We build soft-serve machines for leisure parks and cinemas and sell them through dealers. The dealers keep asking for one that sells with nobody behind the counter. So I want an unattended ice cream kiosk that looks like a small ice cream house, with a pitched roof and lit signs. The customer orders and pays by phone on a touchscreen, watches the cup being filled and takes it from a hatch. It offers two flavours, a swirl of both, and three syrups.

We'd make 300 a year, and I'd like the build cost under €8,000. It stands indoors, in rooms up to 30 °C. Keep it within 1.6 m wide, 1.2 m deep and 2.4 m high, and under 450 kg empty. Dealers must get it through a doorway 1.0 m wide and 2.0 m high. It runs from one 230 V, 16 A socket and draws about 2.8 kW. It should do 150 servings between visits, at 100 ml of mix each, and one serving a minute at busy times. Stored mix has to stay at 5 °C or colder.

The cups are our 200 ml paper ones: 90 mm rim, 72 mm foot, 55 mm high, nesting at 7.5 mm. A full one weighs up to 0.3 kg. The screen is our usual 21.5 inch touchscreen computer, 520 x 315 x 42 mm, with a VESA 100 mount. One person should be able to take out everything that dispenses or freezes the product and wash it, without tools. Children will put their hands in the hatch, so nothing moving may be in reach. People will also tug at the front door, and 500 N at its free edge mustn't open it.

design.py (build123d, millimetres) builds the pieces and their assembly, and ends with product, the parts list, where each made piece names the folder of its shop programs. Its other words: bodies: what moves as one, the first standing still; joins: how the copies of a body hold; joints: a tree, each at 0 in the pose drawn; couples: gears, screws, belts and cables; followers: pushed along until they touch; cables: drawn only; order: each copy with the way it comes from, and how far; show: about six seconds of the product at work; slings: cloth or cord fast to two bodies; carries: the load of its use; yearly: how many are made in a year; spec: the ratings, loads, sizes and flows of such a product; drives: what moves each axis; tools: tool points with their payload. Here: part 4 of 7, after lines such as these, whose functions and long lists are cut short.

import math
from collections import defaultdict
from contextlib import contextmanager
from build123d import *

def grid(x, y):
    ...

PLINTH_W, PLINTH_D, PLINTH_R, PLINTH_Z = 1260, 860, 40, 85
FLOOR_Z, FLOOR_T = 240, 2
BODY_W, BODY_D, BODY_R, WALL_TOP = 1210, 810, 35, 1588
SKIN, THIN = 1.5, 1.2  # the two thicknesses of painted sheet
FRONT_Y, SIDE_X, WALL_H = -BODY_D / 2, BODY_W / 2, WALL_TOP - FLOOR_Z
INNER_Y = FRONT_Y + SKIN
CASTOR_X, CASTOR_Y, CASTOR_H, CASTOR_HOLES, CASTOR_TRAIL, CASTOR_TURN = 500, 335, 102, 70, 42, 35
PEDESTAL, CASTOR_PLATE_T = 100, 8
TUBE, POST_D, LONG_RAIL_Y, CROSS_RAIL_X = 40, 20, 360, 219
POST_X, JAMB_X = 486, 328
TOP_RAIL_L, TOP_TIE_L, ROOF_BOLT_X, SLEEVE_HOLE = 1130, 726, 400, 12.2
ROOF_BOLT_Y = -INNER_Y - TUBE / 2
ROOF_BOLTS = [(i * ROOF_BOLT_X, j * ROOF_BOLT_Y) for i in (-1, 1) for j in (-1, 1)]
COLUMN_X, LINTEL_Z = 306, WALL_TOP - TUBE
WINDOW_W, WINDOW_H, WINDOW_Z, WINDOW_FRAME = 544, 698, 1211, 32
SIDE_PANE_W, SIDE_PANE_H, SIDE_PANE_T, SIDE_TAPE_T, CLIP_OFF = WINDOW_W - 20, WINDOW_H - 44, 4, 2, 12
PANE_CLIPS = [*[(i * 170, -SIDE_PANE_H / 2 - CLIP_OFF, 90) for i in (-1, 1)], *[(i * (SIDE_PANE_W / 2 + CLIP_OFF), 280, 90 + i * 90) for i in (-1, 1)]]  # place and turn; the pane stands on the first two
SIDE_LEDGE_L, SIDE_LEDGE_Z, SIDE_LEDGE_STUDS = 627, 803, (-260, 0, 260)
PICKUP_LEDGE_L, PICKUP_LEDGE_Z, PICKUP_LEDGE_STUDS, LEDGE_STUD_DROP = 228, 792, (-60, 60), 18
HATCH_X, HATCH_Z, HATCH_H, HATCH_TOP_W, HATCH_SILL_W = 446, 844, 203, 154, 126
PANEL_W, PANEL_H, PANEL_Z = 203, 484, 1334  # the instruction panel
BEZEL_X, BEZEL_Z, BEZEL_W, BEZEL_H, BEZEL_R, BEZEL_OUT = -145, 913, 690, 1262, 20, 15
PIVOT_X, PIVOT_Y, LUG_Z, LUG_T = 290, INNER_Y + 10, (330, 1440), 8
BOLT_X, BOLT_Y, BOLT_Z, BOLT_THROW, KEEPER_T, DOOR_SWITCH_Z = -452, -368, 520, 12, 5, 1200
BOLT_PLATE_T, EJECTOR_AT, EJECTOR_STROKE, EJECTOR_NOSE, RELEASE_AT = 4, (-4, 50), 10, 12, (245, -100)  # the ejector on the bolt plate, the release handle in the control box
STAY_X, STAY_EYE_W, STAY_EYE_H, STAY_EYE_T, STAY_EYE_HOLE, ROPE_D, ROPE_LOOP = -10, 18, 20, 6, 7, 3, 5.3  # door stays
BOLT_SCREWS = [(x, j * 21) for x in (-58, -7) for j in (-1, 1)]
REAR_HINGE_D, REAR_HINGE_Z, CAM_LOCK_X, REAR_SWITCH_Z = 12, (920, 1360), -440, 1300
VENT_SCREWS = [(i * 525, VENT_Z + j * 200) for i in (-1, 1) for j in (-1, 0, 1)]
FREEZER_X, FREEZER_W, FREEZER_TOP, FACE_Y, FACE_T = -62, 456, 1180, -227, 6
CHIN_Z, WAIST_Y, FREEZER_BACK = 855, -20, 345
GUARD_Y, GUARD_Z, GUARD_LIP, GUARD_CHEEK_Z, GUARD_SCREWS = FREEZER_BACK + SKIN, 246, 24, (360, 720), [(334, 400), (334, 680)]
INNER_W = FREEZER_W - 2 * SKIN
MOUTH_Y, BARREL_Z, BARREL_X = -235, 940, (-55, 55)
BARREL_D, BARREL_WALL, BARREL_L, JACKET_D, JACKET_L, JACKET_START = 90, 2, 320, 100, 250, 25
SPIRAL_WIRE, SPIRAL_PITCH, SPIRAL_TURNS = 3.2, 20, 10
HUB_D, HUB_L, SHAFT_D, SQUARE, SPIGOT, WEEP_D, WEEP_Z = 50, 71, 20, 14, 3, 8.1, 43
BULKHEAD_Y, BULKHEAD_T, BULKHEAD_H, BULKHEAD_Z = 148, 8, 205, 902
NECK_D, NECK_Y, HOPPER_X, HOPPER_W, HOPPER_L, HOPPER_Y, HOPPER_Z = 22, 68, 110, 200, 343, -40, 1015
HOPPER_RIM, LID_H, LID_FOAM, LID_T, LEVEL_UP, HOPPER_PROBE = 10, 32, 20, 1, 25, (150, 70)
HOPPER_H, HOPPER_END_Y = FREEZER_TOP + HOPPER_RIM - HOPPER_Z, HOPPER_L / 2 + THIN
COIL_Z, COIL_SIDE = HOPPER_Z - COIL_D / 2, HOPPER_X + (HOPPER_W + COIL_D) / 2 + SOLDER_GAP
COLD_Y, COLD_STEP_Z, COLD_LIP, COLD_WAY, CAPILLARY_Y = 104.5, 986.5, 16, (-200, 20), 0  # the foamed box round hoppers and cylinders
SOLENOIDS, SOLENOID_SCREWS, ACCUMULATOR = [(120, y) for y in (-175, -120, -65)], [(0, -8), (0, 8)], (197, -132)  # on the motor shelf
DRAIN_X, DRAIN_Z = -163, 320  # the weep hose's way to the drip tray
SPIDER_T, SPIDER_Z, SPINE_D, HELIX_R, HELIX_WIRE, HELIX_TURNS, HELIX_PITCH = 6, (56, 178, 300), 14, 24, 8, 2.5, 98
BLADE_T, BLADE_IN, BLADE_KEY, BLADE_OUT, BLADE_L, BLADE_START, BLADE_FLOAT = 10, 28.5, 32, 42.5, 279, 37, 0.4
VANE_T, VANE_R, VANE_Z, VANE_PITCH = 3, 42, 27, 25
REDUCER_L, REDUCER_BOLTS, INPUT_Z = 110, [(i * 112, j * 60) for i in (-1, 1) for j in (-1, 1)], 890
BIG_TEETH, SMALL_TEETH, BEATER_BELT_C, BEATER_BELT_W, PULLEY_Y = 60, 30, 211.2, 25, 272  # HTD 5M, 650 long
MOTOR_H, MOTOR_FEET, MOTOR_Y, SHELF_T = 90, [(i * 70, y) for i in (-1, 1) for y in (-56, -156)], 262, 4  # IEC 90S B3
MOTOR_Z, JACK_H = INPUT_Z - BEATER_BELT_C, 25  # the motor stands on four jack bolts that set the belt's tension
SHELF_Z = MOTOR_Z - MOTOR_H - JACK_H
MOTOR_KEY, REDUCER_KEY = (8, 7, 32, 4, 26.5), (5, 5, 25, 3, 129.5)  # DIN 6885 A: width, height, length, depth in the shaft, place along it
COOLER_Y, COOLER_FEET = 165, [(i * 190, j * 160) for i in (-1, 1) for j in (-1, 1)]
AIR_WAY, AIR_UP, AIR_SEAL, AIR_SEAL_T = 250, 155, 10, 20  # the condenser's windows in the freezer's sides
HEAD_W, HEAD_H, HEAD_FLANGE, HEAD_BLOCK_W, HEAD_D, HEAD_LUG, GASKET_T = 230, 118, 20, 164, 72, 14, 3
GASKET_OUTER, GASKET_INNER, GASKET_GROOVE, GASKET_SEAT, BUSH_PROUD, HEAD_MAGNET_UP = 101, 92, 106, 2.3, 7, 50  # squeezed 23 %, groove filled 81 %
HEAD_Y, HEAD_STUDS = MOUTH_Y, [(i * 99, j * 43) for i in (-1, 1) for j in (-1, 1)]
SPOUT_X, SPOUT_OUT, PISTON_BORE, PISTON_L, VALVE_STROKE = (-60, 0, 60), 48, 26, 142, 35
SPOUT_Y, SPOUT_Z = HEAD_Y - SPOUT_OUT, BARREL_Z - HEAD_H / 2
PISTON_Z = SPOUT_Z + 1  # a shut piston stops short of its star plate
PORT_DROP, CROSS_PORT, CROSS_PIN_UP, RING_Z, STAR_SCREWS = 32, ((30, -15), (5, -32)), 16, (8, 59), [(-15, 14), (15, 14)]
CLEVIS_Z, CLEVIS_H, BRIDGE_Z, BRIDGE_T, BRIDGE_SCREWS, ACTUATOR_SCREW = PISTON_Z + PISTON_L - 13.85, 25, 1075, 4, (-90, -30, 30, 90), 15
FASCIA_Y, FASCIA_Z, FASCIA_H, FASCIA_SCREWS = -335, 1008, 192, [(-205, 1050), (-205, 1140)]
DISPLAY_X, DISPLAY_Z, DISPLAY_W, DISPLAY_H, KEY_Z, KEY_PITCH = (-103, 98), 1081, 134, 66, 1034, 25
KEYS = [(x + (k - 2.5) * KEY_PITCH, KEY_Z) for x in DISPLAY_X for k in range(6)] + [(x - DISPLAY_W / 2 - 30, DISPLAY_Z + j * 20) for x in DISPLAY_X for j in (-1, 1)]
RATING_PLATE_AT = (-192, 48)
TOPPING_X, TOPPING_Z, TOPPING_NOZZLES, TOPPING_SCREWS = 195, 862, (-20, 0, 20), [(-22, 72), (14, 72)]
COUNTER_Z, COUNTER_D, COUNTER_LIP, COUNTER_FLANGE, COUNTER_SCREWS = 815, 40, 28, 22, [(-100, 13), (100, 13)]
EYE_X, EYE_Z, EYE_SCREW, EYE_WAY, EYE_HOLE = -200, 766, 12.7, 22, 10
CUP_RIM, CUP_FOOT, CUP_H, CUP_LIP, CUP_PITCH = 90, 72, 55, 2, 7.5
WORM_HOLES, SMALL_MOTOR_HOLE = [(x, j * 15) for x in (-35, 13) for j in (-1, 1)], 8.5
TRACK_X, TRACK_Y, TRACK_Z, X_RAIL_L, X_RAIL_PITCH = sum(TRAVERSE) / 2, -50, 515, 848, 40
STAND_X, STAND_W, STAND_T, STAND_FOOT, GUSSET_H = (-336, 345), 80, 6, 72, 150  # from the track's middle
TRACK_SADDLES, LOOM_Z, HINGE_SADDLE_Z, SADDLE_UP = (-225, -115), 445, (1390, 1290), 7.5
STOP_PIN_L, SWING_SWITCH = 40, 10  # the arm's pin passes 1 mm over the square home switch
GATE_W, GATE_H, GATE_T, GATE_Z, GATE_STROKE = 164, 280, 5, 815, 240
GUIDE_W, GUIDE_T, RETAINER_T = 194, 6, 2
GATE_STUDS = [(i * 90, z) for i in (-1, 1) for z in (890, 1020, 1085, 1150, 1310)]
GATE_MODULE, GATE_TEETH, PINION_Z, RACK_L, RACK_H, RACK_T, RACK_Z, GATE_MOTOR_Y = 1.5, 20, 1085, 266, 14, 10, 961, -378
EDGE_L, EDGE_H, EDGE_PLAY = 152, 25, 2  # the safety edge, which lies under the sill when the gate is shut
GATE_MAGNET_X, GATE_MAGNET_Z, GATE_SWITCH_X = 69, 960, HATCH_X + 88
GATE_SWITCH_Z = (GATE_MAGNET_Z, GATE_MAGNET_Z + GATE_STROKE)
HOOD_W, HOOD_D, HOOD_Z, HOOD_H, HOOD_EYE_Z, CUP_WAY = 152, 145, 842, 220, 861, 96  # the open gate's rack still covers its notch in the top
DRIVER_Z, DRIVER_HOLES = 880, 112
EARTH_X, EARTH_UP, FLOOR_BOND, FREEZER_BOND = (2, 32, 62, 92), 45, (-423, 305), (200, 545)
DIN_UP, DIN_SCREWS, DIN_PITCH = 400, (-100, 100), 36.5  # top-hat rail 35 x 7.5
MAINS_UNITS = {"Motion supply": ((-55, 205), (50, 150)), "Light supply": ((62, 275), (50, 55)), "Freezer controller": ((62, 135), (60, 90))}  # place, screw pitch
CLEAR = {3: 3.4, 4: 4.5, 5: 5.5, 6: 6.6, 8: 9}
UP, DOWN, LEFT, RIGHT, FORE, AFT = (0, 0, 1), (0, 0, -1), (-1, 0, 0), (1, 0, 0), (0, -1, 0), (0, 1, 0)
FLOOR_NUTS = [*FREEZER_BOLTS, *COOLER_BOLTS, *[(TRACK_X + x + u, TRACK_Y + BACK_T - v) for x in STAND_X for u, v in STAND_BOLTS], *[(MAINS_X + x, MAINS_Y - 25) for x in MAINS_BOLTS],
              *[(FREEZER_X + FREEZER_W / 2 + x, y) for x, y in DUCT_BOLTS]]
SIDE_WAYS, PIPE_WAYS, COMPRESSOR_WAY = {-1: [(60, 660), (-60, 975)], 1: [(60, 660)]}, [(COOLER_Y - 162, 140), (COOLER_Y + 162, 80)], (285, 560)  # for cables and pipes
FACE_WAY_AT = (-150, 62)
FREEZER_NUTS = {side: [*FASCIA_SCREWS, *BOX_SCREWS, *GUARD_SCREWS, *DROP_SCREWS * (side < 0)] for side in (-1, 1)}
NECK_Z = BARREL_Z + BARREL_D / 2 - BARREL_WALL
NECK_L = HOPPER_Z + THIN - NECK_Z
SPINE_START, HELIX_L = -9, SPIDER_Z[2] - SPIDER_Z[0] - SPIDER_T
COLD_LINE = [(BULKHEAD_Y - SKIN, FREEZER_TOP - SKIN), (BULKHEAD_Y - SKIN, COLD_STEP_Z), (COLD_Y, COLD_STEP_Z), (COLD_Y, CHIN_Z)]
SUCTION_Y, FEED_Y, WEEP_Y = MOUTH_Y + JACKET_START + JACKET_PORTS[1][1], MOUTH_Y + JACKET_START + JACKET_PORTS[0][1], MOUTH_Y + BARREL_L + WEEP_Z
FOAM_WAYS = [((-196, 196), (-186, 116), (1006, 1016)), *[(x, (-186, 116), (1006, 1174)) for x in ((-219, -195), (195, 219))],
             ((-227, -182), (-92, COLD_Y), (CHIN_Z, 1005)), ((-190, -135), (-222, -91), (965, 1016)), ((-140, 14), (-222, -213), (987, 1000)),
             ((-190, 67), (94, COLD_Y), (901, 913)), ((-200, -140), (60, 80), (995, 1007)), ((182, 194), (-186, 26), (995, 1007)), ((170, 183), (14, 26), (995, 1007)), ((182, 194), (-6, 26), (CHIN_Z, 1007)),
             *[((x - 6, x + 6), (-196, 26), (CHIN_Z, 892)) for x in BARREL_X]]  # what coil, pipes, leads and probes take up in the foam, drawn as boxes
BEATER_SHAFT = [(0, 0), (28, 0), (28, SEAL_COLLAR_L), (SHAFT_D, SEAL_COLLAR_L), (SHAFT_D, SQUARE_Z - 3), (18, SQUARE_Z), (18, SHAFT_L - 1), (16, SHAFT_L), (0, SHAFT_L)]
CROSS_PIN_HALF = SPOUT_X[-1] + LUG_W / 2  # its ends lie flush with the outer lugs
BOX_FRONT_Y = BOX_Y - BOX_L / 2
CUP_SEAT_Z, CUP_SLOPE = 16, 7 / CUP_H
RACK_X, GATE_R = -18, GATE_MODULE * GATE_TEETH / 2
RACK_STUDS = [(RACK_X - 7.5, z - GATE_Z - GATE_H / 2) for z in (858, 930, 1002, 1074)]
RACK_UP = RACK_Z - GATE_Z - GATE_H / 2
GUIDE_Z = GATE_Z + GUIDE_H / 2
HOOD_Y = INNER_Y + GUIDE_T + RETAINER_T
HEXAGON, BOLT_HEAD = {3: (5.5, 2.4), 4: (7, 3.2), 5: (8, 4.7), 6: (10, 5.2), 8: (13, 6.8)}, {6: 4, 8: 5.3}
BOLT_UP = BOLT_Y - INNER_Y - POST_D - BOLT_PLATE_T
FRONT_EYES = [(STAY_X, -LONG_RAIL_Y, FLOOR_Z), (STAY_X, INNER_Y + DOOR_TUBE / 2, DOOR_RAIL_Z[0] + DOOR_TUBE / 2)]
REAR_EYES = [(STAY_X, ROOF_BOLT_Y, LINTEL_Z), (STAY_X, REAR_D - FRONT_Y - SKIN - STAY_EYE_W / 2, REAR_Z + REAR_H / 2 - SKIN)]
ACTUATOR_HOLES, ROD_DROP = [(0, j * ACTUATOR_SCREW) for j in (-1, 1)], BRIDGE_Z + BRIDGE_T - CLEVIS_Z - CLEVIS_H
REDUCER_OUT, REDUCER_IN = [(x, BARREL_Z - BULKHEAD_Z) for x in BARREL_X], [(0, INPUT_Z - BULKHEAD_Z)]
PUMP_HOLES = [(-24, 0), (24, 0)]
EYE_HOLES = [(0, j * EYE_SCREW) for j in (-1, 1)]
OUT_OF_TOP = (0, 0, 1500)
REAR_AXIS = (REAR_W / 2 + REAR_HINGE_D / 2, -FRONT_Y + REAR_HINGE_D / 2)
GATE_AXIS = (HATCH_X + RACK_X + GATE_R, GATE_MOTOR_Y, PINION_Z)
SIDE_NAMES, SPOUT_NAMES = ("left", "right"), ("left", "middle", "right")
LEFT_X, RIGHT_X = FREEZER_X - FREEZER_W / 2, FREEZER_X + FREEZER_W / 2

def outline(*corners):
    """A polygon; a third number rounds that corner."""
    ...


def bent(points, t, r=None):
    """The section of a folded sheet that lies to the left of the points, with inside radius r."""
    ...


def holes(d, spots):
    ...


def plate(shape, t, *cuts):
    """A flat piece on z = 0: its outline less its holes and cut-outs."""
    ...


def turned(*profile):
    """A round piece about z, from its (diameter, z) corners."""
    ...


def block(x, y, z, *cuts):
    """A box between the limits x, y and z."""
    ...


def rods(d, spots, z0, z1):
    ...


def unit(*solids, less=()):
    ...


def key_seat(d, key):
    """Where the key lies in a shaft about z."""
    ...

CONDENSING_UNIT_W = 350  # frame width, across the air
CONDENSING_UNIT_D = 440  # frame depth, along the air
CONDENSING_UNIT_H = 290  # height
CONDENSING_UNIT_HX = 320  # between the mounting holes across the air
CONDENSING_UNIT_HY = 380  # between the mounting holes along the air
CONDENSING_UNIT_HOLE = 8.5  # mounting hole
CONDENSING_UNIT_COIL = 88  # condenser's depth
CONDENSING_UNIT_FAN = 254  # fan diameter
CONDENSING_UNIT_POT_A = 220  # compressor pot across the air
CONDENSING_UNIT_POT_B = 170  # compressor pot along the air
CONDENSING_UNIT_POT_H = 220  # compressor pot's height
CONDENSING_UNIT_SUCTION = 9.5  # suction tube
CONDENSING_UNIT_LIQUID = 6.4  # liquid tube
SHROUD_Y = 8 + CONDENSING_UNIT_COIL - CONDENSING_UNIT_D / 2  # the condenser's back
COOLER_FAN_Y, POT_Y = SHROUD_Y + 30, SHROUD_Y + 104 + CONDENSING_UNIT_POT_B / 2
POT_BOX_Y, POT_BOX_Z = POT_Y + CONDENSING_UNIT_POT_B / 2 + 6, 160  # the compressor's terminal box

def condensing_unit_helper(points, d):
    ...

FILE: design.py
def make_condensing_unit_frame():
    low = (Align.CENTER, Align.MIN, Align.MIN)
    front, mid = -CONDENSING_UNIT_D / 2, CONDENSING_UNIT_H / 2 + 10  # the air inlet; the fan's height
    with BuildPart() as frame:
        with Locations((0, front, 18)):  # a folded tray on two feet
            Box(CONDENSING_UNIT_W - 60, CONDENSING_UNIT_D, 2, align=low)
        with Locations((CONDENSING_UNIT_W / 2 - 31, front, 0), (31 - CONDENSING_UNIT_W / 2, front, 0)):
            Box(2, CONDENSING_UNIT_D, 20, align=low)
        with Locations((CONDENSING_UNIT_W / 2 - 16, front, 0), (16 - CONDENSING_UNIT_W / 2, front, 0)):
            Box(32, CONDENSING_UNIT_D, 2, align=low)
        with GridLocations(CONDENSING_UNIT_HX, CONDENSING_UNIT_HY, 2, 2):
            Cylinder(CONDENSING_UNIT_HOLE / 2, 10, mode=Mode.SUBTRACT)
        with Locations((0, front + 8, 20)):  # the condenser's fins
            Box(CONDENSING_UNIT_W - 80, CONDENSING_UNIT_COIL, CONDENSING_UNIT_H - 20, align=low)
        with Locations((0, front + 8, mid)):
            with GridLocations(6, 1, int((CONDENSING_UNIT_W - 90) / 6), 1):
                Box(3, 8, CONDENSING_UNIT_H - 30, mode=Mode.SUBTRACT)
        with Locations(*[Location((s * (CONDENSING_UNIT_W / 2 - 40), front + y, z), (90, 0, 0)) for s in (-1, 1) for y in range(24, CONDENSING_UNIT_COIL, 28) for z in range(55, int(CONDENSING_UNIT_H) - 20, 50)]):
            Torus(12.5, 4.7)  # the tube's return bends
        with Locations((0, SHROUD_Y, 20)):  # the fan's shroud
            Box(CONDENSING_UNIT_W - 80, 20, CONDENSING_UNIT_H - 20, align=low)
        with Locations((0, SHROUD_Y, 21.5)):
            Box(CONDENSING_UNIT_W - 83, 18.5, CONDENSING_UNIT_H - 23, align=low, mode=Mode.SUBTRACT)
        with Locations(Location((0, SHROUD_Y + 32.5, mid), (90, 0, 0))):
            Cylinder(CONDENSING_UNIT_FAN / 2 + 5.5, 28)
            Cylinder(CONDENSING_UNIT_FAN / 2 + 4, 32, mode=Mode.SUBTRACT)
        with Locations(Location((0, SHROUD_Y + 48, mid), (0, 45, 0)), Location((0, SHROUD_Y + 48, mid), (0, -45, 0))):  # the motor's bracket
            Box(CONDENSING_UNIT_FAN + 10, 3, 14)
        with Locations(Location((0, SHROUD_Y + 69, mid), (90, 0, 0))):  # the fan's motor and shaft
            Cylinder(38, 45)
        with Locations(Location((0, SHROUD_Y + 34, mid), (90, 0, 0))):
            Cylinder(3, 30)
    return frame.part


def make_condensing_unit_fan():
    with BuildPart() as fan:
        with PolarLocations(0, 5):
            with Locations(Location((CONDENSING_UNIT_FAN / 4 + 8, 0, 0), (32, 0, 0))):
                Box(CONDENSING_UNIT_FAN / 2 - 16, CONDENSING_UNIT_FAN * 0.2, 1.5)
        Cylinder(CONDENSING_UNIT_FAN / 2, 40, mode=Mode.INTERSECT)
        Cylinder(24, 22)
        Cylinder(3.1, 60, mode=Mode.SUBTRACT)
    return Part() + Location((0, COOLER_FAN_Y, CONDENSING_UNIT_H / 2 + 10), (90, 0, 0)) * fan.part


def make_condensing_unit_compressor():
    with BuildPart() as compressor:
        with BuildSketch(Plane((0, POT_Y, 36))):
            Ellipse(CONDENSING_UNIT_POT_A / 2, CONDENSING_UNIT_POT_B / 2)
        extrude(amount=CONDENSING_UNIT_POT_H)
        fillet(compressor.edges().group_by(Axis.Z)[0] + compressor.edges().group_by(Axis.Z)[-1], 0.18 * CONDENSING_UNIT_POT_B)
        with BuildSketch(Plane((0, POT_Y, 116))):  # the weld between the two shells
            Ellipse(CONDENSING_UNIT_POT_A / 2 + 3, CONDENSING_UNIT_POT_B / 2 + 3)
        extrude(amount=5)
        with Locations((0, POT_Y, 34.5)):  # the foot plate on four rubber feet
            Box(CONDENSING_UNIT_POT_A - 10, CONDENSING_UNIT_POT_B - 10, 3)
        with Locations((0, POT_Y, 29)):
            with GridLocations(CONDENSING_UNIT_POT_A - 32, CONDENSING_UNIT_POT_B - 32, 2, 2):
                Cylinder(10, 18)
        with Locations((0, POT_BOX_Y, POT_BOX_Z)):  # the terminal box
            Box(62, 40, 56)
        fillet(compressor.faces().sort_by(Axis.Y)[-1].edges(), 4)
    return compressor.part


def make_condensing_unit_pipes():
    side, pot, back = CONDENSING_UNIT_W / 2 - 13, POT_Y, CONDENSING_UNIT_D / 2
    with BuildPart() as pipes:
        add(condensing_unit_helper([(-CONDENSING_UNIT_POT_A / 2, pot, 130), (-side, pot, 130), (-side, 38 - CONDENSING_UNIT_D / 2, 130), (40 - CONDENSING_UNIT_W / 2, 38 - CONDENSING_UNIT_D / 2, 130)], CONDENSING_UNIT_LIQUID))  # hot gas to the condenser
        add(condensing_unit_helper([(40 - CONDENSING_UNIT_W / 2, 38 - CONDENSING_UNIT_D / 2, 80), (-side, 38 - CONDENSING_UNIT_D / 2, 80), (-side, back, 80)], CONDENSING_UNIT_LIQUID))  # liquid out, through the drier
        with Locations(Location((-side, pot - 20, 80), (90, 0, 0))):
            Cylinder(10, 90)
        add(condensing_unit_helper([(CONDENSING_UNIT_POT_A / 2, pot, 140), (side, pot, 140), (side, back, 140)], CONDENSING_UNIT_SUCTION))  # suction in
    return pipes.part


def make_shaft_seal(bore, outer, width):
    return turned((bore, 0), (outer, 0), (outer, width), (bore + 3, width), (bore, width / 2))


def make_beater_seal():
    """It is stretched 3 % over the shaft and comes out on it for washing. Free it is 33 x 9.2; fitted 7.5 wide, as here, its lip lies spread on the hub's shoulder."""
    bore = SHAFT_D - 0.6
    return turned((bore, 0), (28, 0), (28, 4), (37.5, 6.9), (37.5, 7.5), (32, 7.5), (24, 5), (bore, 5))


def make_cold_foam():
    """It fills the box round hoppers and cylinders, and bonds to all that it meets."""
    face_y, ring = FACE_Y + FACE_T, JACKET_D + 6.4
    barrel = turned((0, 0), (BARREL_D + 0.4, 0), (BARREL_D + 0.4, JACKET_START - 2.2), (ring, JACKET_START - 2.2), (ring, JACKET_START + JACKET_L + 2.2), (BARREL_D + 0.4, JACKET_START + JACKET_L + 2.2),
                    (BARREL_D + 0.4, BARREL_L + 10.2), (HUB_D + 0.4, BARREL_L + 10.2), (HUB_D + 0.4, BARREL_L + HUB_L), (0, BARREL_L + HUB_L))
    with BuildPart() as foam:
        with BuildSketch(Plane.YZ):
            add(outline(COLD_LINE[0], (*COLD_LINE[1], 2), *COLD_LINE[2:], (WAIST_Y + 2, CHIN_Z), (WAIST_Y + 2, CHIN_Z + SKIN), (face_y, CHIN_Z + SKIN), (face_y, FREEZER_TOP - SKIN)))
        extrude(amount=INNER_W / 2, both=True)
        with BuildSketch(Plane.XZ.offset(-HOPPER_Y)):
            with Locations(*[(i * HOPPER_X, HOPPER_Z) for i in (-1, 1)]):
                RectangleRounded(HOPPER_W, 2 * HOPPER_H, 20, align=(Align.CENTER, Align.MIN))
        extrude(amount=HOPPER_END_Y, both=True, mode=Mode.SUBTRACT)
        extrude(Plane.XZ.offset(-HOPPER_Y) * holes(22, [(i * HOPPER_X, HOPPER_Z + LEVEL_UP) for i in (-1, 1)]), amount=-HOPPER_L, mode=Mode.SUBTRACT)
        for x, side in zip(BARREL_X, (-1, 1)):
            add(Pos(x, MOUTH_Y, BARREL_Z) * Rot(-90, 0, 0) * barrel, mode=Mode.SUBTRACT)
            add(rods(NECK_D + 0.4, [(x, NECK_Y)], BARREL_Z, HOPPER_Z + 1), mode=Mode.SUBTRACT)
            extrude(Plane.YZ.offset(side * INNER_W / 2) * holes(10, FREEZER_NUTS[side]), amount=8, both=True, mode=Mode.SUBTRACT)
        for way in FOAM_WAYS:
            add(block(*way), mode=Mode.SUBTRACT)
    return foam.part


def make_level_probe():
    """Its collar seals on the hopper's inside, z = 0."""
    return turned((0, -11), (12, -11), (12, 0), (20, 0), (20, 3), (10, 3), (10, 12), (5, 12), (5, 28), (0, 28))


def make_solenoid_valve():
    """The refrigerant runs along x."""
    return unit(block((-13, 13), (-13, 13), (0, 24)), Pos(0, 0, 14) * Rot(0, 90, 0) * rods(8, [(0, 0)], -25, 25), rods(12, [(0, 0)], 24, 28), Pos(0, 0, 28) * plate(RectangleRounded(32, 36, 5), 42),
                less=[rods(4, SOLENOID_SCREWS, 0, 8)])


def make_accumulator():
    return turned((0, -14), (8, -14), (8, 0), (36, 0), (50, 10), (50, 158), (30, 170), (0, 170))


def make_display():
    x, y = DISPLAY_W / 2 - 6.5, DISPLAY_H / 2 - 6.5
    return unit(block((-x - 5, x + 5), (-y - 5, y + 5), (-10, 0)), block((-x, x), (-y, y), (0, THIN + 1)))


def make_syrup_pump():
    return unit(turned((0, -50), (28, -50), (28, 0), (40, 0), (40, 24), (0, 24)), plate(SlotOverall(58, 14), 5), less=[rods(3, PUMP_HOLES, 0, 5)])


def make_syrup_bottle():
    return turned((0, 0), (100, 0), (100, 210), (38, 255), (38, 280), (35, 280), (35, 254), (97, 209), (97, 2), (0, 2))


def make_cup():
    """In a stack, each cup stands on the floor of the one below."""
    d = lambda z: CUP_FOOT + 2 * CUP_SLOPE * z
    under, brim = CUP_PITCH - 0.5, CUP_H - CUP_LIP
    return turned((0, under), (d(under) - 1, under), (CUP_FOOT - 1, 0), (CUP_FOOT, 0), (d(brim), brim), (CUP_RIM, brim), (CUP_RIM, CUP_H), (d(CUP_H) - 1, CUP_H), (d(CUP_PITCH) - 1, CUP_PITCH), (0, CUP_PITCH))


def make_photocell():
    return block((-7, 7), (-17, 17), (0, 20), rods(3, EYE_HOLES, 0, 8))


def make_safety_edge():
    """Its tip lies on y = 0."""
    return unit(block((-EDGE_L / 2, EDGE_L / 2), (GATE_T / 2, EDGE_H), (0, GATE_T)), Pos(0, GATE_T / 2, GATE_T / 2) * Rot(0, 90, 0) * rods(GATE_T, [(0, 0)], -EDGE_L / 2, EDGE_L / 2))


def make_home_switch():
    return block((-6, 19), (-4, 4), (0, 7), rods(CLEAR[3], [(0, 0)], 0, 7))


def make_swing_switch():
    """It senses on top, where its screw's head lies sunk."""
    return block((-6, 19), (-SWING_SWITCH / 2, SWING_SWITCH / 2), (0, SWING_SWITCH), rods(CLEAR[3], [(0, 0)], 0, 7), rods(6.2, [(0, 0)], 7, SWING_SWITCH))


def make_reed_switch():
    return block((-12, 12), (-5, 5), (0, 6))


def make_temperature_probe():
    return block((-10, 10), (-4, 4), (0, 5))


def make_stepper_driver():
    return unit(block((-59, 59), (-37, 37), (0, 3)), block((-48, 48), (-37, 37), (0, 33)), less=[rods(CLEAR[4], [(i * DRIVER_HOLES / 2, 0) for i in (-1, 1)], 0, 3)])


def make_stop_station():
    return unit(block((-50, 50), (-12, 12), (0, 3)), plate(RectangleRounded(68, 68, 6), 52), turned((0, 52), (22, 52), (22, 68), (40, 68), (40, 76), (30, 82), (0, 83)), less=[rods(CLEAR[4], [(-42, 0), (42, 0)], 0, 3)])


def make_boxed_unit(name, w, h, deep):
    return block((-w / 2, w / 2), (-h / 2, h / 2), (0, deep), rods(3, grid(*MAINS_UNITS[name][1])[::3], 0, 5))


def make_din_rail():
    with BuildPart() as rail:
        with BuildSketch(Plane.YZ):
            add(bent([(-17.5, 6.5), (-13.5, 6.5), (-13.5, 0), (13.5, 0), (13.5, 6.5), (17.5, 6.5)], 1, 0.3))
        extrude(amount=112, both=True)
        extrude(holes(CLEAR[4], [(x, 0) for x in DIN_SCREWS]), amount=1, mode=Mode.SUBTRACT)
    return rail.part


def make_din_device(w):
    """Its foot hooks behind the rail's flanges."""
    x = (-w / 2, w / 2)
    return unit(block(x, (-42, 42), (3, 50)), block(x, (-22, 22), (50, 72)), less=[block(x, (-17.6, 17.6), (6.4, 7.5)), block(x, (-17, 17), (3, 6.4))])


# ---- Where each copy goes, in the order of assembly ----

# Set screws, head studs and the screws of all that moves take threadlocker

places, bodies, joins, stack, moving = defaultdict(list), defaultdict(list, frame=[]), [], [[]], ["frame"]


def facing(z_dir, x_dir):
    return lambda x, y, z: Plane((x, y, z), x_dir=x_dir, z_dir=z_dir).location


on_front, on_back, on_left, on_right = facing(FORE, RIGHT), facing(AFT, LEFT), facing(LEFT, FORE), facing(RIGHT, AFT)
under, rearward, upright_rail = facing(DOWN, RIGHT), facing(AFT, RIGHT), facing(FORE, UP)
FLIP, HALF_TURN = Rot(180, 0, 0), Rot(0, 0, 180)


def at(place, spots, z=0.0, turn=Rot()):
    return [place * Pos(x, y, z) * turn for x, y in spots]


def copy(piece, place, body=None):
    places[piece].append(place)
    name = f"{piece}-{len(places[piece])}"
    bodies[body or moving[-1]].append(name)
    return name


def step(names, way, travel, **more):
    stack[-1].append({"put": list(names), **({"from": [round(v, 4) for v in way], "travel": travel} if way else {}), **more})


def via(*moves):
    """A way in of several straight moves, from the place outward."""
    return {"path": [[round(v, 3) for v in move] for move in moves]}


FROM_COLUMN = via((0, 250, 0), (-300, 0, 0), OUT_OF_TOP)


def put(piece, where, way=None, travel=60, to=(), by="weld", body=None, **more):
    """One step. A copy comes along its own z unless a way is given, and is joined to the copies in to."""
    where = where if isinstance(where, list) else [where]
    names = [copy(piece, place, body) for place in where]
    step(names, (way or tuple(Plane(where[0]).z_dir)) if stack[-1] else None, travel, **more)
    joins.extend([name, other, by] for name in names for other in ([to] if isinstance(to, str) else to))
    return names[0] if len(names) == 1 else names


def put_unit(parts, way, travel=150, **more):
    """The parts of a bought unit, each as (piece, place, body), in one step."""
    names = [copy(*part) for part in parts]
    step(names, way if stack[-1] else None, travel, **more)
    return names


@contextmanager
def group(name, way, travel, body=None, **more):
    """What is put inside is built aside, and then goes in as one."""
    stack.append([])
    moving.append(body or moving[-1])
    yield
    moving.pop()
    steps = stack.pop()
    stack[-1].append({"group": name, "steps": steps})
    step(["@" + name], way if any("put" in s for s in stack[-1]) else None, travel, **more)


MID_EYE = Pos(0, 0, -STAY_EYE_T / 2)


def fit_lug(place, t):
    """An earth wire's lug and nut, on a stud whose seat is left bare of paint."""
    put("Earth lug", place * Pos(0, 0, t) * Rot(0, 0, -90))
    put("Nut M4", place * Pos(0, 0, t + 1.6))


def build_shell():
    base_z, corners = FLOOR_Z - FLOOR_T - TUBE / 2, grid(2 * CASTOR_X, 2 * CASTOR_Y)
    floor = put("Floor", Pos(0, 0, FLOOR_Z - FLOOR_T))
    put("Clinch nut M6", [under(x, y, FLOOR_Z - FLOOR_T) for x, y in FLOOR_NUTS], to=floor, by="press")
    put("Stud M4x10", Pos(*FLOOR_BOND, FLOOR_Z - FLOOR_T), DOWN, to=floor, by="press")
    pedestals = put("Pedestal", at(Pos(), corners, CASTOR_H + CASTOR_PLATE_T), DOWN, 150, floor)
    for k, i in enumerate((-1, 1)):
        put("Long rail", on_right(PEDESTAL / 2 - CASTOR_X, i * LONG_RAIL_Y, base_z), DOWN, 160, [floor, f"Pedestal-{k + 1}", f"Pedestal-{k + 3}"])
        put("Side rail", on_back(i * CASTOR_X, PEDESTAL / 2 - CASTOR_Y, base_z), DOWN, 160, [floor, f"Pedestal-{2 * k + 1}", f"Pedestal-{2 * k + 2}"])
    put("Cross rail", [on_back(x, TUBE / 2 - LONG_RAIL_Y, base_z) for x in (FREEZER_X - CROSS_RAIL_X, FREEZER_X + CROSS_RAIL_X, TRACK_X + STAND_X[1])], DOWN, 160, [floor, "Long rail-1", "Long rail-2"])
    for (x, y), pedestal in zip(corners, pedestals):
        put("Castor plate", Pos(x, y, CASTOR_H), DOWN, to=pedestal)
    skirt = put("Plinth skirt", Pos(0, 0, PLINTH_Z), DOWN, 200, floor)
    put("Plinth skirt", Pos(0, 0, PLINTH_Z) * HALF_TURN, DOWN, 200, [floor, skirt])
    post_y, rail_z = INNER_Y + POST_D / 2, WALL_TOP - TUBE / 2
    posts = put("Post", [Pos(x, y, FLOOR_Z) for x, y in ((-POST_X, post_y), (JAMB_X, post_y), (-POST_X, -post_y), (POST_X, -post_y))], to=floor)
    put("Jamb lug", [Pos(PIVOT_X, PIVOT_Y, z) for z in LUG_Z], AFT, to=posts[1])
    put("Bolt plate", on_back(BOLT_X, INNER_Y + POST_D, BOLT_Z) * HALF_TURN, to=posts[0])
    rails = [put("Top rail", on_right(-TOP_RAIL_L / 2, j * ROOF_BOLT_Y, rail_z), UP, to=pair) for j, pair in ((-1, posts[:2]), (1, posts[2:]))]
    for x, y in ROOF_BOLTS:
        put("Rail sleeve", Pos(x, y, LINTEL_Z), to=rails[y > 0])
    put("Stay eye", on_front(*FRONT_EYES[0]) * MID_EYE, UP, to=floor)
    put("Stay eye", rearward(*REAR_EYES[0]) * MID_EYE, DOWN, to=rails[1])
    for side, wall, others in ((-1, "Left wall", [posts[0], posts[2]]), (1, "Right wall", [posts[3]])):
        with group(wall.lower(), (side, 0, 0), 200):
            sheet = put(wall, Pos(0, 0, FLOOR_Z))
            put("Top tie", on_back(side * (SIDE_X - SKIN - POST_D / 2), -TOP_TIE_L / 2, rail_z), UP, to=sheet)
            put("Clinch nut M6", [on_front(x, -INNER_Y, z) for x, z in VENT_SCREWS if x * side > 0], to=sheet, by="press")
            put("Stud M4x16", [(on_left if side > 0 else on_right)(side * SIDE_X, y, WINDOW_Z + z) for y, z, _ in PANE_CLIPS], (side, 0, 0), to=sheet, by="press")
            if side > 0:
                put("Stud M4x16", [on_back(HATCH_X + x, FRONT_Y, z) for x, z in GATE_STUDS if x > 0], FORE, to=sheet, by="press")
        joins.extend([sheet, other, "weld"] for other in (floor, *others, *rails))
    with group("front column", FORE, 100):
        column = put("Front column", on_front(0, INNER_Y, FLOOR_Z))
        put("Stud M4x16", [on_back(HATCH_X + x, FRONT_Y, z) for x, z in GATE_STUDS if x < 0], FORE, to=column, by="press")
    joins.extend([column, other, "weld"] for other in (floor, posts[1], rails[0]))
    put("Hinge lower", [Pos(*REAR_AXIS, z) for z in REAR_HINGE_Z], AFT, to="Right wall-1")
    for k, (x, y) in enumerate(corners, 1):
        top = Pos(x, y, CASTOR_H)
        fork = top * Rot(0, 0, math.copysign(CASTOR_TURN, x) if y < 0 else 180 - math.copysign(CASTOR_TURN, x))
        put_unit([("Castor top", top), ("Castor fork", fork, f"castor {k}"), ("Castor wheel", fork * Pos(0, -CASTOR_TRAIL, 31.5 - CASTOR_H) * Rot(0, 90, 0), f"wheel {k}")], DOWN)
        for i in (-1, 1):
            put("Bolt M8x12", at(top, [(i * CASTOR_HOLES / 2, j * CASTOR_HOLES / 2) for j in (-1, 1)], -4, FLIP), **via((0, 0, -13), (i * 55, 0, 0), (0, 0, -120)))


def fit_ledge(piece, place, length, studs):
    spots = [(x, -LEDGE_STUD_DROP) for x in studs]
    with group(f"{piece.lower()} {len(places[piece]) + 1}", tuple(Plane(place).z_dir), 80):
        ledge = put(piece, place)
        put("Stud M5x12", at(place, spots, SKIN, FLIP), tuple(Plane(place).z_dir), 14, ledge, "press")
        for i in (-1, 1):
            put("Ledge cheek", place * Pos(i * length / 2 + SKIN * (i > 0), 0, 0) * Rot(0, -90, 0), tuple(Plane(place).x_dir * i), to=ledge)
    put("Nut M5", at(place, spots, -SKIN, FLIP), travel=120)


def dress_shell():
    for side, wall, face in ((-1, "Left wall-1", on_left), (1, "Right wall-1", on_right)):
        middle = face(side * SIDE_X, 0, WINDOW_Z)
        put("Window frame", middle, to=wall, by="glue")
        tape = put("Side tape", middle * Pos(0, 0, -SKIN) * FLIP, travel=200, to=wall, by="glue")
        put("Side pane", middle * Pos(0, 0, -SKIN - SIDE_TAPE_T) * FLIP, travel=200, to=tape, by="glue")
        clips = [middle * Pos(x, y, -SKIN) * Rot(0, 0, turn) * FLIP for x, y, turn in PANE_CLIPS]
        put("Pane clip", clips, travel=200)
        put("Nut M4", [clip * Pos(0, 0, SIDE_TAPE_T + SIDE_PANE_T + 3) for clip in clips], travel=200)
        fit_ledge("Side ledge", face(side * SIDE_X, 0, SIDE_LEDGE_Z), SIDE_LEDGE_L, SIDE_LEDGE_STUDS)
        put("Left trim" if side < 0 else "Right trim", Pos(0, 0, WALL_TOP), (side, 0, 0), 200, wall, "glue")
    fit_ledge("Pickup ledge", on_front(HATCH_X, FRONT_Y, PICKUP_LEDGE_Z), PICKUP_LEDGE_L, PICKUP_LEDGE_STUDS)
    put("Hatch rim", on_front(HATCH_X, FRONT_Y, HATCH_Z), to=["Front column-1", "Right wall-1"], by="glue")
    put("Instruction panel", on_front(HATCH_X, FRONT_Y, PANEL_Z), to=["Front column-1", "Right wall-1"], by="glue")
    put("Lintel trim", on_front(0, FRONT_Y, WALL_TOP), to="Front column-1", by="glue")
    put("Work light", under(BEZEL_X, INNER_Y + 30, LINTEL_Z) * Pos(40, 0, 0), to="Top rail-1", by="glue")
    case = on_back(BOLT_X, INNER_Y + POST_D + BOLT_PLATE_T, BOLT_Z) * HALF_TURN
    put_unit([("Bolt case", case), ("Door bolt", case * Pos(0, 0, BOLT_UP) * Rot(0, -90, 0), "door bolt")], AFT)
    put("Button M4x6", at(case, BOLT_SCREWS, 2))
    ejector = case * Pos(*EJECTOR_AT, -BOLT_PLATE_T)
    put_unit([("Ejector case", ejector), ("Ejector pin", ejector, "door ejector")], FORE)
    put("Gland nut", case * Pos(*EJECTOR_AT))
    put("Reed switch", on_right(TUBE / 2 - POST_X, -INNER_Y - POST_D / 2, REAR_SWITCH_Z) * Rot(0, 0, 90), to="Post-3", by="glue")
    put("Reed switch", on_right(TUBE / 2 - POST_X, INNER_Y + POST_D / 2, DOOR_SWITCH_Z) * Rot(0, 0, 90), to="Post-1", by="glue")
    put("Cable saddle", on_back(JAMB_X, INNER_Y + POST_D, HINGE_SADDLE_Z[0]) * Rot(0, 0, 90), to="Post-2", by="glue")


def fit_gate():
    guide, gate = on_back(HATCH_X, INNER_Y, GUIDE_Z), on_front(HATCH_X, INNER_Y + 0.5 + GATE_T, GATE_Z + GATE_H / 2)
    put("Gate guide", guide, **FROM_COLUMN)
    with group("gate", AFT, 60, "gate", **FROM_COLUMN):
        panel = put("Gate", gate)
        put("Magnet", on_back(HATCH_X + GATE_MAGNET_X, INNER_Y + 0.5 + GATE_T, GATE_MAGNET_Z), to=panel, by="glue")
        put("Safety edge", gate * Pos(0, EDGE_PLAY - GATE_H / 2, 0), DOWN, to=panel, by="glue")
        put("Stud M3x18", at(gate, RACK_STUDS, GATE_T, FLIP), FORE, to=panel, by="press")
        put("Gate rack", gate * Pos(RACK_X, RACK_UP, -RACK_T), AFT)
        put("Nut M3", at(gate, RACK_STUDS, -RACK_T, FLIP))
    retainer = put("Gate retainer", guide * Pos(0, 0, GUIDE_T), **FROM_COLUMN)
    with group("pickup hood", AFT, 200, **FROM_COLUMN):
        hood = put("Pickup hood", Pos(HATCH_X, HOOD_Y, HOOD_Z))
        put("Hood top", Pos(HATCH_X, HOOD_Y, HOOD_Z + HOOD_H - THIN), to=hood)
        floor = put("Hood floor", Pos(HATCH_X, HOOD_Y, HOOD_Z - THIN), DOWN, to=hood)
        pocket = put("Pocket wall", Pos(HATCH_X, HOOD_Y, GATE_Z), DOWN, to=floor)
        put("Pocket floor", Pos(HATCH_X, HOOD_Y, GATE_Z - THIN), DOWN, to=pocket)
        put("Reed switch", on_back(GATE_SWITCH_X, HOOD_Y + THIN, GATE_SWITCH_Z[0]) * Rot(0, 0, 90), travel=160, to=hood, by="glue")
        eye = on_right(HATCH_X + HOOD_W / 2 + THIN, HOOD_Y + HOOD_D / 2, HOOD_EYE_Z)
        put("Photocell", eye)
        put("Button M3x6", at(eye, EYE_HOLES, -THIN, FLIP), travel=20)
    with group("gate drive", AFT, 100, **FROM_COLUMN):
        put("Gate motor bracket", Pos(HATCH_X, HOOD_Y, PINION_Z))
        motor = facing(FORE, DOWN)(*GATE_AXIS)
        put_unit([("Gate motor", motor), ("Gate motor shaft", motor, "gate pinion")], AFT)
        put("Button M4x6", at(motor, WORM_HOLES, 2))
        with group("gate pinion", FORE, 30, "gate pinion"):
            put("Gate pinion", motor * Pos(0, 0, 2))
        put("Set screw M4x6", motor * Pos(9, 0, 5.5) * Rot(0, 90, 0), body="gate pinion", travel=30)
    put("Nut M4", [on_back(HATCH_X + x, HOOD_Y + (THIN if z < HOOD_Z + HOOD_H else 2 if z < PINION_Z + 85 else 0), z) for x, z in GATE_STUDS], **FROM_COLUMN)
    put("Reed switch", on_back(GATE_SWITCH_X, HOOD_Y, GATE_SWITCH_Z[1]) * Rot(0, 0, 90), to=retainer, by="glue")

def weld_freezer():
    face_place = on_front(FREEZER_X, FACE_Y + FACE_T, BARREL_Z)
    face = put("Freezer face", face_place)
    seat = put("Head seat", on_front(FREEZER_X, FACE_Y, BARREL_Z), to=face)
    hubs, necks = [], []
    for x, name in zip(BARREL_X, SIDE_NAMES):
        mouth = rearward(FREEZER_X + x, MOUTH_Y, BARREL_Z)
        with group(f"{name} cylinder", AFT, 100):
            barrel = put("Cylinder", mouth)
            ring = put("Jacket ring", mouth * Pos(0, 0, JACKET_START + JACKET_L), FORE, 300, barrel)
            put("Jacket spiral", mouth * Pos(0, 0, JACKET_START + (JACKET_L - SPIRAL_PITCH * SPIRAL_TURNS) / 2) * Rot(0, 0, -90), FORE, 300, barrel)
            jacket = put("Jacket", mouth * Pos(0, 0, JACKET_START), FORE, 300, ring)
            put("Jacket ring", mouth * Pos(0, 0, JACKET_START - 2), FORE, 60, [barrel, jacket])
            necks.append(put("Feed neck", Pos(FREEZER_X + x, NECK_Y, NECK_Z), to=barrel))
            hubs.append(put("Rear hub", mouth * Pos(0, 0, BARREL_L), to=barrel))
        joins.append([barrel, seat, "weld"])
    hoppers = []
    with group("hoppers", UP, 400):
        coil = put("Hopper coil", Pos(FREEZER_X, 0, COIL_Z))
        for i, piece in zip((-1, 1), ("Left hopper", "Right hopper")):
            x = FREEZER_X + i * HOPPER_X
            with group(piece.lower(), UP, 200):
                hoppers.append(put(piece, Pos(x, HOPPER_Y, HOPPER_Z)))
                put("Hopper end", on_front(x, HOPPER_Y - HOPPER_L / 2, HOPPER_Z), to=hoppers[-1])
                put("Hopper back", on_back(x, HOPPER_Y + HOPPER_L / 2, HOPPER_Z), to=hoppers[-1])
            joins.append([coil, hoppers[-1], "solder"])
    joins.extend([trough, neck, "weld"] for trough, neck in zip(hoppers, necks))
    probes = [on_front(FREEZER_X + i * HOPPER_X, HOPPER_Y + HOPPER_L / 2, HOPPER_Z + LEVEL_UP) for i in (-1, 1)]
    put("Level probe", probes)
    put("Gland nut", [probe * Pos(0, 0, -THIN) * FLIP for probe in probes])
    cold_wall = put("Cold wall", Pos(FREEZER_X, 0, 0), AFT, 100, hubs)
    for x, hub in zip(BARREL_X, hubs):
        put("Weep spout", under(FREEZER_X + x, WEEP_Y, BARREL_Z - HUB_D / 2 + 8), to=hub)
    bulkhead = put("Bulkhead", on_back(FREEZER_X, BULKHEAD_Y, BULKHEAD_Z), to=hubs)
    sides = []
    for i, piece, inward in ((-1, "Freezer left", on_right), (1, "Freezer right", on_left)):
        x = FREEZER_X + i * FREEZER_W / 2
        with group(piece.lower(), (i, 0, 0), 100):
            sides.append(put(piece, Pos(x, 0, FLOOR_Z)))
            put("Clinch nut M4", [inward(x - i * SKIN, y, z) for y, z in FREEZER_NUTS[i]], to=sides[-1], by="press")
            if i < 0:
                put("Stud M4x10", on_left(x + SKIN, *FREEZER_BOND), RIGHT, to=sides[-1], by="press")
        joins.extend([sides[-1], other, "weld"] for other in (face, cold_wall, bulkhead))
    put("Freezer front", Pos(FREEZER_X, 0, FLOOR_Z), DOWN, 700, sides)
    put("Motor shelf", Pos(FREEZER_X, MOTOR_Y, SHELF_Z), AFT, 350, sides)
    put("Freezer top", Pos(FREEZER_X, 0, FREEZER_TOP - SKIN), to=[*sides, *hoppers, face, cold_wall])


def foam_freezer():
    for k, (x, side, trough) in enumerate(zip(BARREL_X, (-1, 1), ("Left hopper-1", "Right hopper-1")), 1):
        put("Temperature probe", on_back(FREEZER_X + x, MOUTH_Y + BARREL_L + 10, BARREL_Z - 33), **via((0, 2, 0), (0, 0, -170), (0, 400, 0)), to=f"Rear hub-{k}", by="glue")
        put("Temperature probe", under(FREEZER_X + side * HOPPER_PROBE[0], HOPPER_PROBE[1], HOPPER_Z), **via((0, 0, -270), (0, 400, 0)), to=trough, by="glue")
    put("Reed switch", on_back(FREEZER_X, FACE_Y + FACE_T, BARREL_Z + HEAD_MAGNET_UP + 3), **via((0, 1, 0), (-150, 0, 0), (0, 270, 0), (0, 0, -210), (0, 400, 0)), to="Freezer face-1", by="glue")
    floor = put("Cold floor", Pos(FREEZER_X, 0, CHIN_Z), **via((0, 0, -65), (0, 400, 0)), to=["Freezer front-1", "Cold wall-1"], by="glue")
    put("Cord grommet", under(FREEZER_X + COLD_WAY[0], COLD_WAY[1], CHIN_Z - SKIN), to=floor, by="snap")
    put("Grommet", [on_back(FREEZER_X + i * HOPPER_X, BULKHEAD_Y, HOPPER_Z + LEVEL_UP) for i in (-1, 1)], to="Cold wall-1", by="snap")
    put("Face grommet", on_front(FREEZER_X, FACE_Y, BARREL_Z) * Pos(*FACE_WAY_AT), to="Freezer face-1", by="snap")
    for i, face, side in ((-1, on_left, "Freezer left-1"), (1, on_right, "Freezer right-1")):
        put("Loom grommet", [face(FREEZER_X + i * FREEZER_W / 2, y, z) for y, z in SIDE_WAYS[i]], to=side, by="snap")
    put("Cold foam", Pos(FREEZER_X, 0, 0), to=[floor, "Cold wall-1", "Freezer top-1"], by="glue", in_place="poured")
    shelf = Pos(FREEZER_X, MOTOR_Y, SHELF_Z)
    for place in at(shelf, SOLENOIDS):
        put("Solenoid valve", place, **via((0, 0, 2), (0, 400, 0)))
        put("Button M4x10", at(place, SOLENOID_SCREWS, -SHELF_T, FLIP))
    put("Accumulator", shelf * Pos(*ACCUMULATOR), **via((0, 0, 16), (0, 400, 0)))
    put("Nut M8", shelf * Pos(*ACCUMULATOR, -SHELF_T) * FLIP)
    put("Condenser seal", on_right(LEFT_X + SKIN, COOLER_Y, FLOOR_Z + AIR_UP), **via((10, 0, 0), (0, 400, 0)), to="Freezer left-1", by="glue")
    put("Cord grommet", [on_right(RIGHT_X, y, FLOOR_Z + z) for y, z in PIPE_WAYS], to="Freezer right-1", by="snap")
    put("Cord grommet", on_front(FREEZER_X + DRAIN_X, WAIST_Y, DRAIN_Z), to="Freezer front-1", by="snap")


def fit_beaters():
    case = on_back(FREEZER_X, BULKHEAD_Y + BULKHEAD_T, BULKHEAD_Z)
    shaft, motor = case * Pos(*REDUCER_IN[0]), on_back(FREEZER_X, MOTOR_Y, MOTOR_Z)
    shelf = Pos(FREEZER_X, MOTOR_Y, SHELF_Z)
    put("Bolt M8x55", at(shelf, MOTOR_FEET, -SHELF_T, FLIP), travel=80)
    put("Nut M8", at(shelf, MOTOR_FEET))
    put("Nut M8", at(shelf, MOTOR_FEET, JACK_H - HEXAGON[8][1]))
    put_unit([("Beater motor", motor), ("Beater motor shaft", motor, "beater motor")], AFT, 400, **via((0, 0, 27), (0, 400, 0)))
    put("Nut M8", at(shelf, MOTOR_FEET, JACK_H + 10), travel=18)
    put_unit([("Reducer case", case), ("Reducer input", shaft, "reducer input"),
              *[("Reducer output", on_back(FREEZER_X + x, BULKHEAD_Y + BULKHEAD_T, BARREL_Z), f"{name} beater") for x, name in zip(BARREL_X, SIDE_NAMES)]], AFT, 250)
    put("Cap M8x20", at(case, REDUCER_BOLTS, 10))
    big, small = on_back(FREEZER_X, PULLEY_Y, INPUT_Z), on_back(FREEZER_X, PULLEY_Y, MOTOR_Z)
    for name, place, origin, d, key, screw, on, body in (("Reducer", big, shaft, 15, REDUCER_KEY, 10, "Reducer input-1", "reducer input"), ("Motor", small, motor, 24, MOTOR_KEY, 6, "Beater motor shaft-1", "beater motor")):
        put(f"{name} key", origin * key_seat(d, key), travel=20, to=on, by="press", body=body)
        put(f"{name} pulley", place, body=body, travel=100)
        put(f"Set screw M6x{screw}", place * Pos(d / 2 - key[3] + key[1] + screw, 0, 6) * Rot(0, 90, 0), body=body, travel=30)
    put("Beater belt", big * Pos(0, 0, 15) * Rot(0, 0, -90), in_place="threaded")  # slipped over the flanges with the motor jacked up
    for x, name in zip(BARREL_X, SIDE_NAMES):
        mouth, hub = rearward(FREEZER_X + x, MOUTH_Y, BARREL_Z), f"Rear hub-{len(places['Rear bush']) + 1}"
        put("Rear bush", mouth * Pos(0, 0, BARREL_L + 8), FORE, 400, hub, "press")
        with group(f"{name} beater", FORE, 460, f"{name} beater"):
            spine = put("Beater spine", mouth * Pos(0, 0, SPINE_START))
            put("Spider", mouth * Pos(0, 0, SPIDER_Z[1]), FORE, 200, spine)
            rear = put("Spider", mouth * Pos(0, 0, SPIDER_Z[2]), AFT, to=spine)
            shaft = put("Beater shaft", mouth * Pos(0, 0, SPIDER_Z[2] + SPIDER_T), to=rear)
            helix = put("Beater helix", mouth * Pos(0, 0, SPIDER_Z[1] + SPIDER_T / 2), FORE, 340, rear, lead=HELIX_PITCH, at=list(mouth.position))
            put("Spider", mouth * Pos(0, 0, SPIDER_Z[0]), FORE, to=[spine, helix])
            for turn, way in ((0, RIGHT), (180, LEFT)):
                put("Pusher vane", mouth * Pos(0, 0, VANE_Z) * Rot(0, 0, turn) * Rot(VANE_PITCH, 0, 0) * Pos(0, 0, -VANE_T / 2), way, 30, spine)
            put("Beater seal", mouth * Pos(0, 0, SPIDER_Z[2] + SPIDER_T + BEATER_SHAFT[2][1]), travel=120, to=shaft, by="press")
            for turn in (0, 180):
                put("Scraper blade", mouth * Rot(0, 0, turn) * facing(AFT, UP)(0, -BLADE_T / 2, 0), RIGHT if turn == 0 else LEFT, 30)
    for k, x in enumerate(BARREL_X, 1):
        put("Aeration tube", Pos(FREEZER_X + x, NECK_Y, NECK_Z + NECK_L - 20), travel=220, to=f"Feed neck-{k}", by="rests")
    with group("hopper lid", UP, 60):
        top = under(FREEZER_X, HOPPER_Y, FREEZER_TOP + LID_H)
        lid = put("Hopper lid", top)
        pad = put("Lid foam", top * Pos(0, 0, LID_T), to=lid, by="glue")
        put("Lid liner", top * Pos(0, 0, LID_T + LID_FOAM), to=pad, by="glue")
    joins.append([lid, "Freezer top-1", "rests"])
    put("Cord grommet", on_right(FREEZER_X + FREEZER_W / 2, *COMPRESSOR_WAY), to="Freezer right-1", by="snap")
    fit_lug(on_left(FREEZER_X - FREEZER_W / 2 + SKIN, *FREEZER_BOND), SKIN)
    put("Freezer back", Pos(FREEZER_X, GUARD_Y, GUARD_Z), AFT)
    for i, face in ((-1, on_left), (1, on_right)):
        put("Button M4x8", [face(FREEZER_X + i * (FREEZER_W / 2 + THIN), y, z) for y, z in GUARD_SCREWS])


def fit_head():
    with group("valve bridge", FORE, 150):
        put("Valve bridge", Pos(FREEZER_X, FACE_Y, BRIDGE_Z))
        for x, name in zip(SPOUT_X, SPOUT_NAMES):
            foot = Pos(FREEZER_X + x, SPOUT_Y, BRIDGE_Z + BRIDGE_T)
            put_unit([("Valve actuator", foot), ("Valve rod", foot, f"{name} valve")], UP)
            put("Button M4x10", at(foot, ACTUATOR_HOLES, -BRIDGE_T, FLIP))
            put("Valve clevis", on_front(FREEZER_X + x, SPOUT_Y, CLEVIS_Z), DOWN, body=f"{name} valve")
            put("Button M5x16", under(FREEZER_X + x, SPOUT_Y, CLEVIS_Z + 20), body=f"{name} valve")
    put("Button M6x10", [on_front(FREEZER_X + x, FACE_Y - BRIDGE_T, BRIDGE_Z + 35) for x in BRIDGE_SCREWS], travel=100)
    face = on_front(FREEZER_X, FACE_Y, BARREL_Z)
    put("Rating plate", face * Pos(*RATING_PLATE_AT), to="Freezer face-1", by="glue")
    with group("topping block", FORE, 120):
        cup = put("Topping block", Pos(FREEZER_X + TOPPING_X, FACE_Y, TOPPING_Z))
        put("Topping nozzle", [Pos(FREEZER_X + TOPPING_X + x, SPOUT_Y, TOPPING_Z - 12) for x in TOPPING_NOZZLES], travel=110, to=cup, by="glue")
    put("Hand screw M4x10", [on_front(FREEZER_X + TOPPING_X + x, FACE_Y - 5, TOPPING_Z + z) for x, z in TOPPING_SCREWS])
    with group("fascia", FORE, 200):
        fascia, panel = put("Fascia", Pos(FREEZER_X, FASCIA_Y, FASCIA_Z)), on_front(FREEZER_X, FASCIA_Y, 0)
        put("Display", at(panel, [(x, DISPLAY_Z) for x in DISPLAY_X], -THIN), AFT, to=fascia, by="glue")
        put("Display bezel", at(panel, [(x, DISPLAY_Z) for x in DISPLAY_X]), to=fascia, by="glue")
        put("Key", at(panel, KEYS), to=fascia, by="glue")
    for i, face in ((-1, on_left), (1, on_right)):
        put("Button M4x8", [face(FREEZER_X + i * (FREEZER_W / 2 + THIN), y, z) for y, z in FASCIA_SCREWS])
    back = on_front(FREEZER_X, HEAD_Y, BARREL_Z)
    put("Head stud", at(back, HEAD_STUDS, 32))
    with group("head", FORE, 150, **via((0, -34, 0), (0, 0, -20), (0, -150, 0))):  # for washing it comes off its studs, and out under the fascia
        head = put("Head", back)
        put("Magnet", back * Pos(0, HEAD_MAGNET_UP, 0), AFT, to=head, by="glue")
        put("Front bush", at(back, [(x, 0) for x in BARREL_X], -BUSH_PROUD), AFT, to=head, by="press")
        put("Head gasket", at(back, [(x, 0) for x in BARREL_X], GASKET_SEAT - GASKET_T), AFT)
        pin = back * Pos(0, CROSS_PIN_UP, HEAD_D + HEAD_LUG / 2) * Rot(0, 90, 0)
        put("Cross pin", pin, travel=200)
        for end in (pin, pin * FLIP):
            put("Pin screw M4x10", end * Pos(0, 0, CROSS_PIN_HALF))
        for x, name in zip(SPOUT_X, SPOUT_NAMES):
            spout, piston = Pos(FREEZER_X + x, SPOUT_Y, SPOUT_Z), Pos(FREEZER_X + x, SPOUT_Y, PISTON_Z)
            with group(f"{name} piston", UP, 160, f"{name} valve"):
                put("Piston", piston)
                put("Piston ring", piston * Pos(0, 0, RING_Z[1]), DOWN, 80)
                put("Piston ring", piston * Pos(0, 0, RING_Z[0]), DOWN, 30)
            put("Star plate", spout * FLIP)
            put("Hand screw M4x12", at(spout * FLIP, STAR_SCREWS, 3))
    put("Hand nut", at(back, HEAD_STUDS, HEAD_FLANGE))
    eye = on_front(FREEZER_X + EYE_X, WAIST_Y, EYE_Z)
    put("Photocell", eye)
    put("Button M3x6", at(eye, EYE_HOLES, -SKIN, FLIP), travel=20)
    put("Grommet", eye * Pos(EYE_WAY, 0, 0), to="Freezer front-1", by="snap")


def fit_counter(piece, x):
    place = on_front(x, BOX_FRONT_Y - SKIN, COUNTER_Z)
    put(piece, place)
    put("Button M4x8", at(place, COUNTER_SCREWS, SKIN))
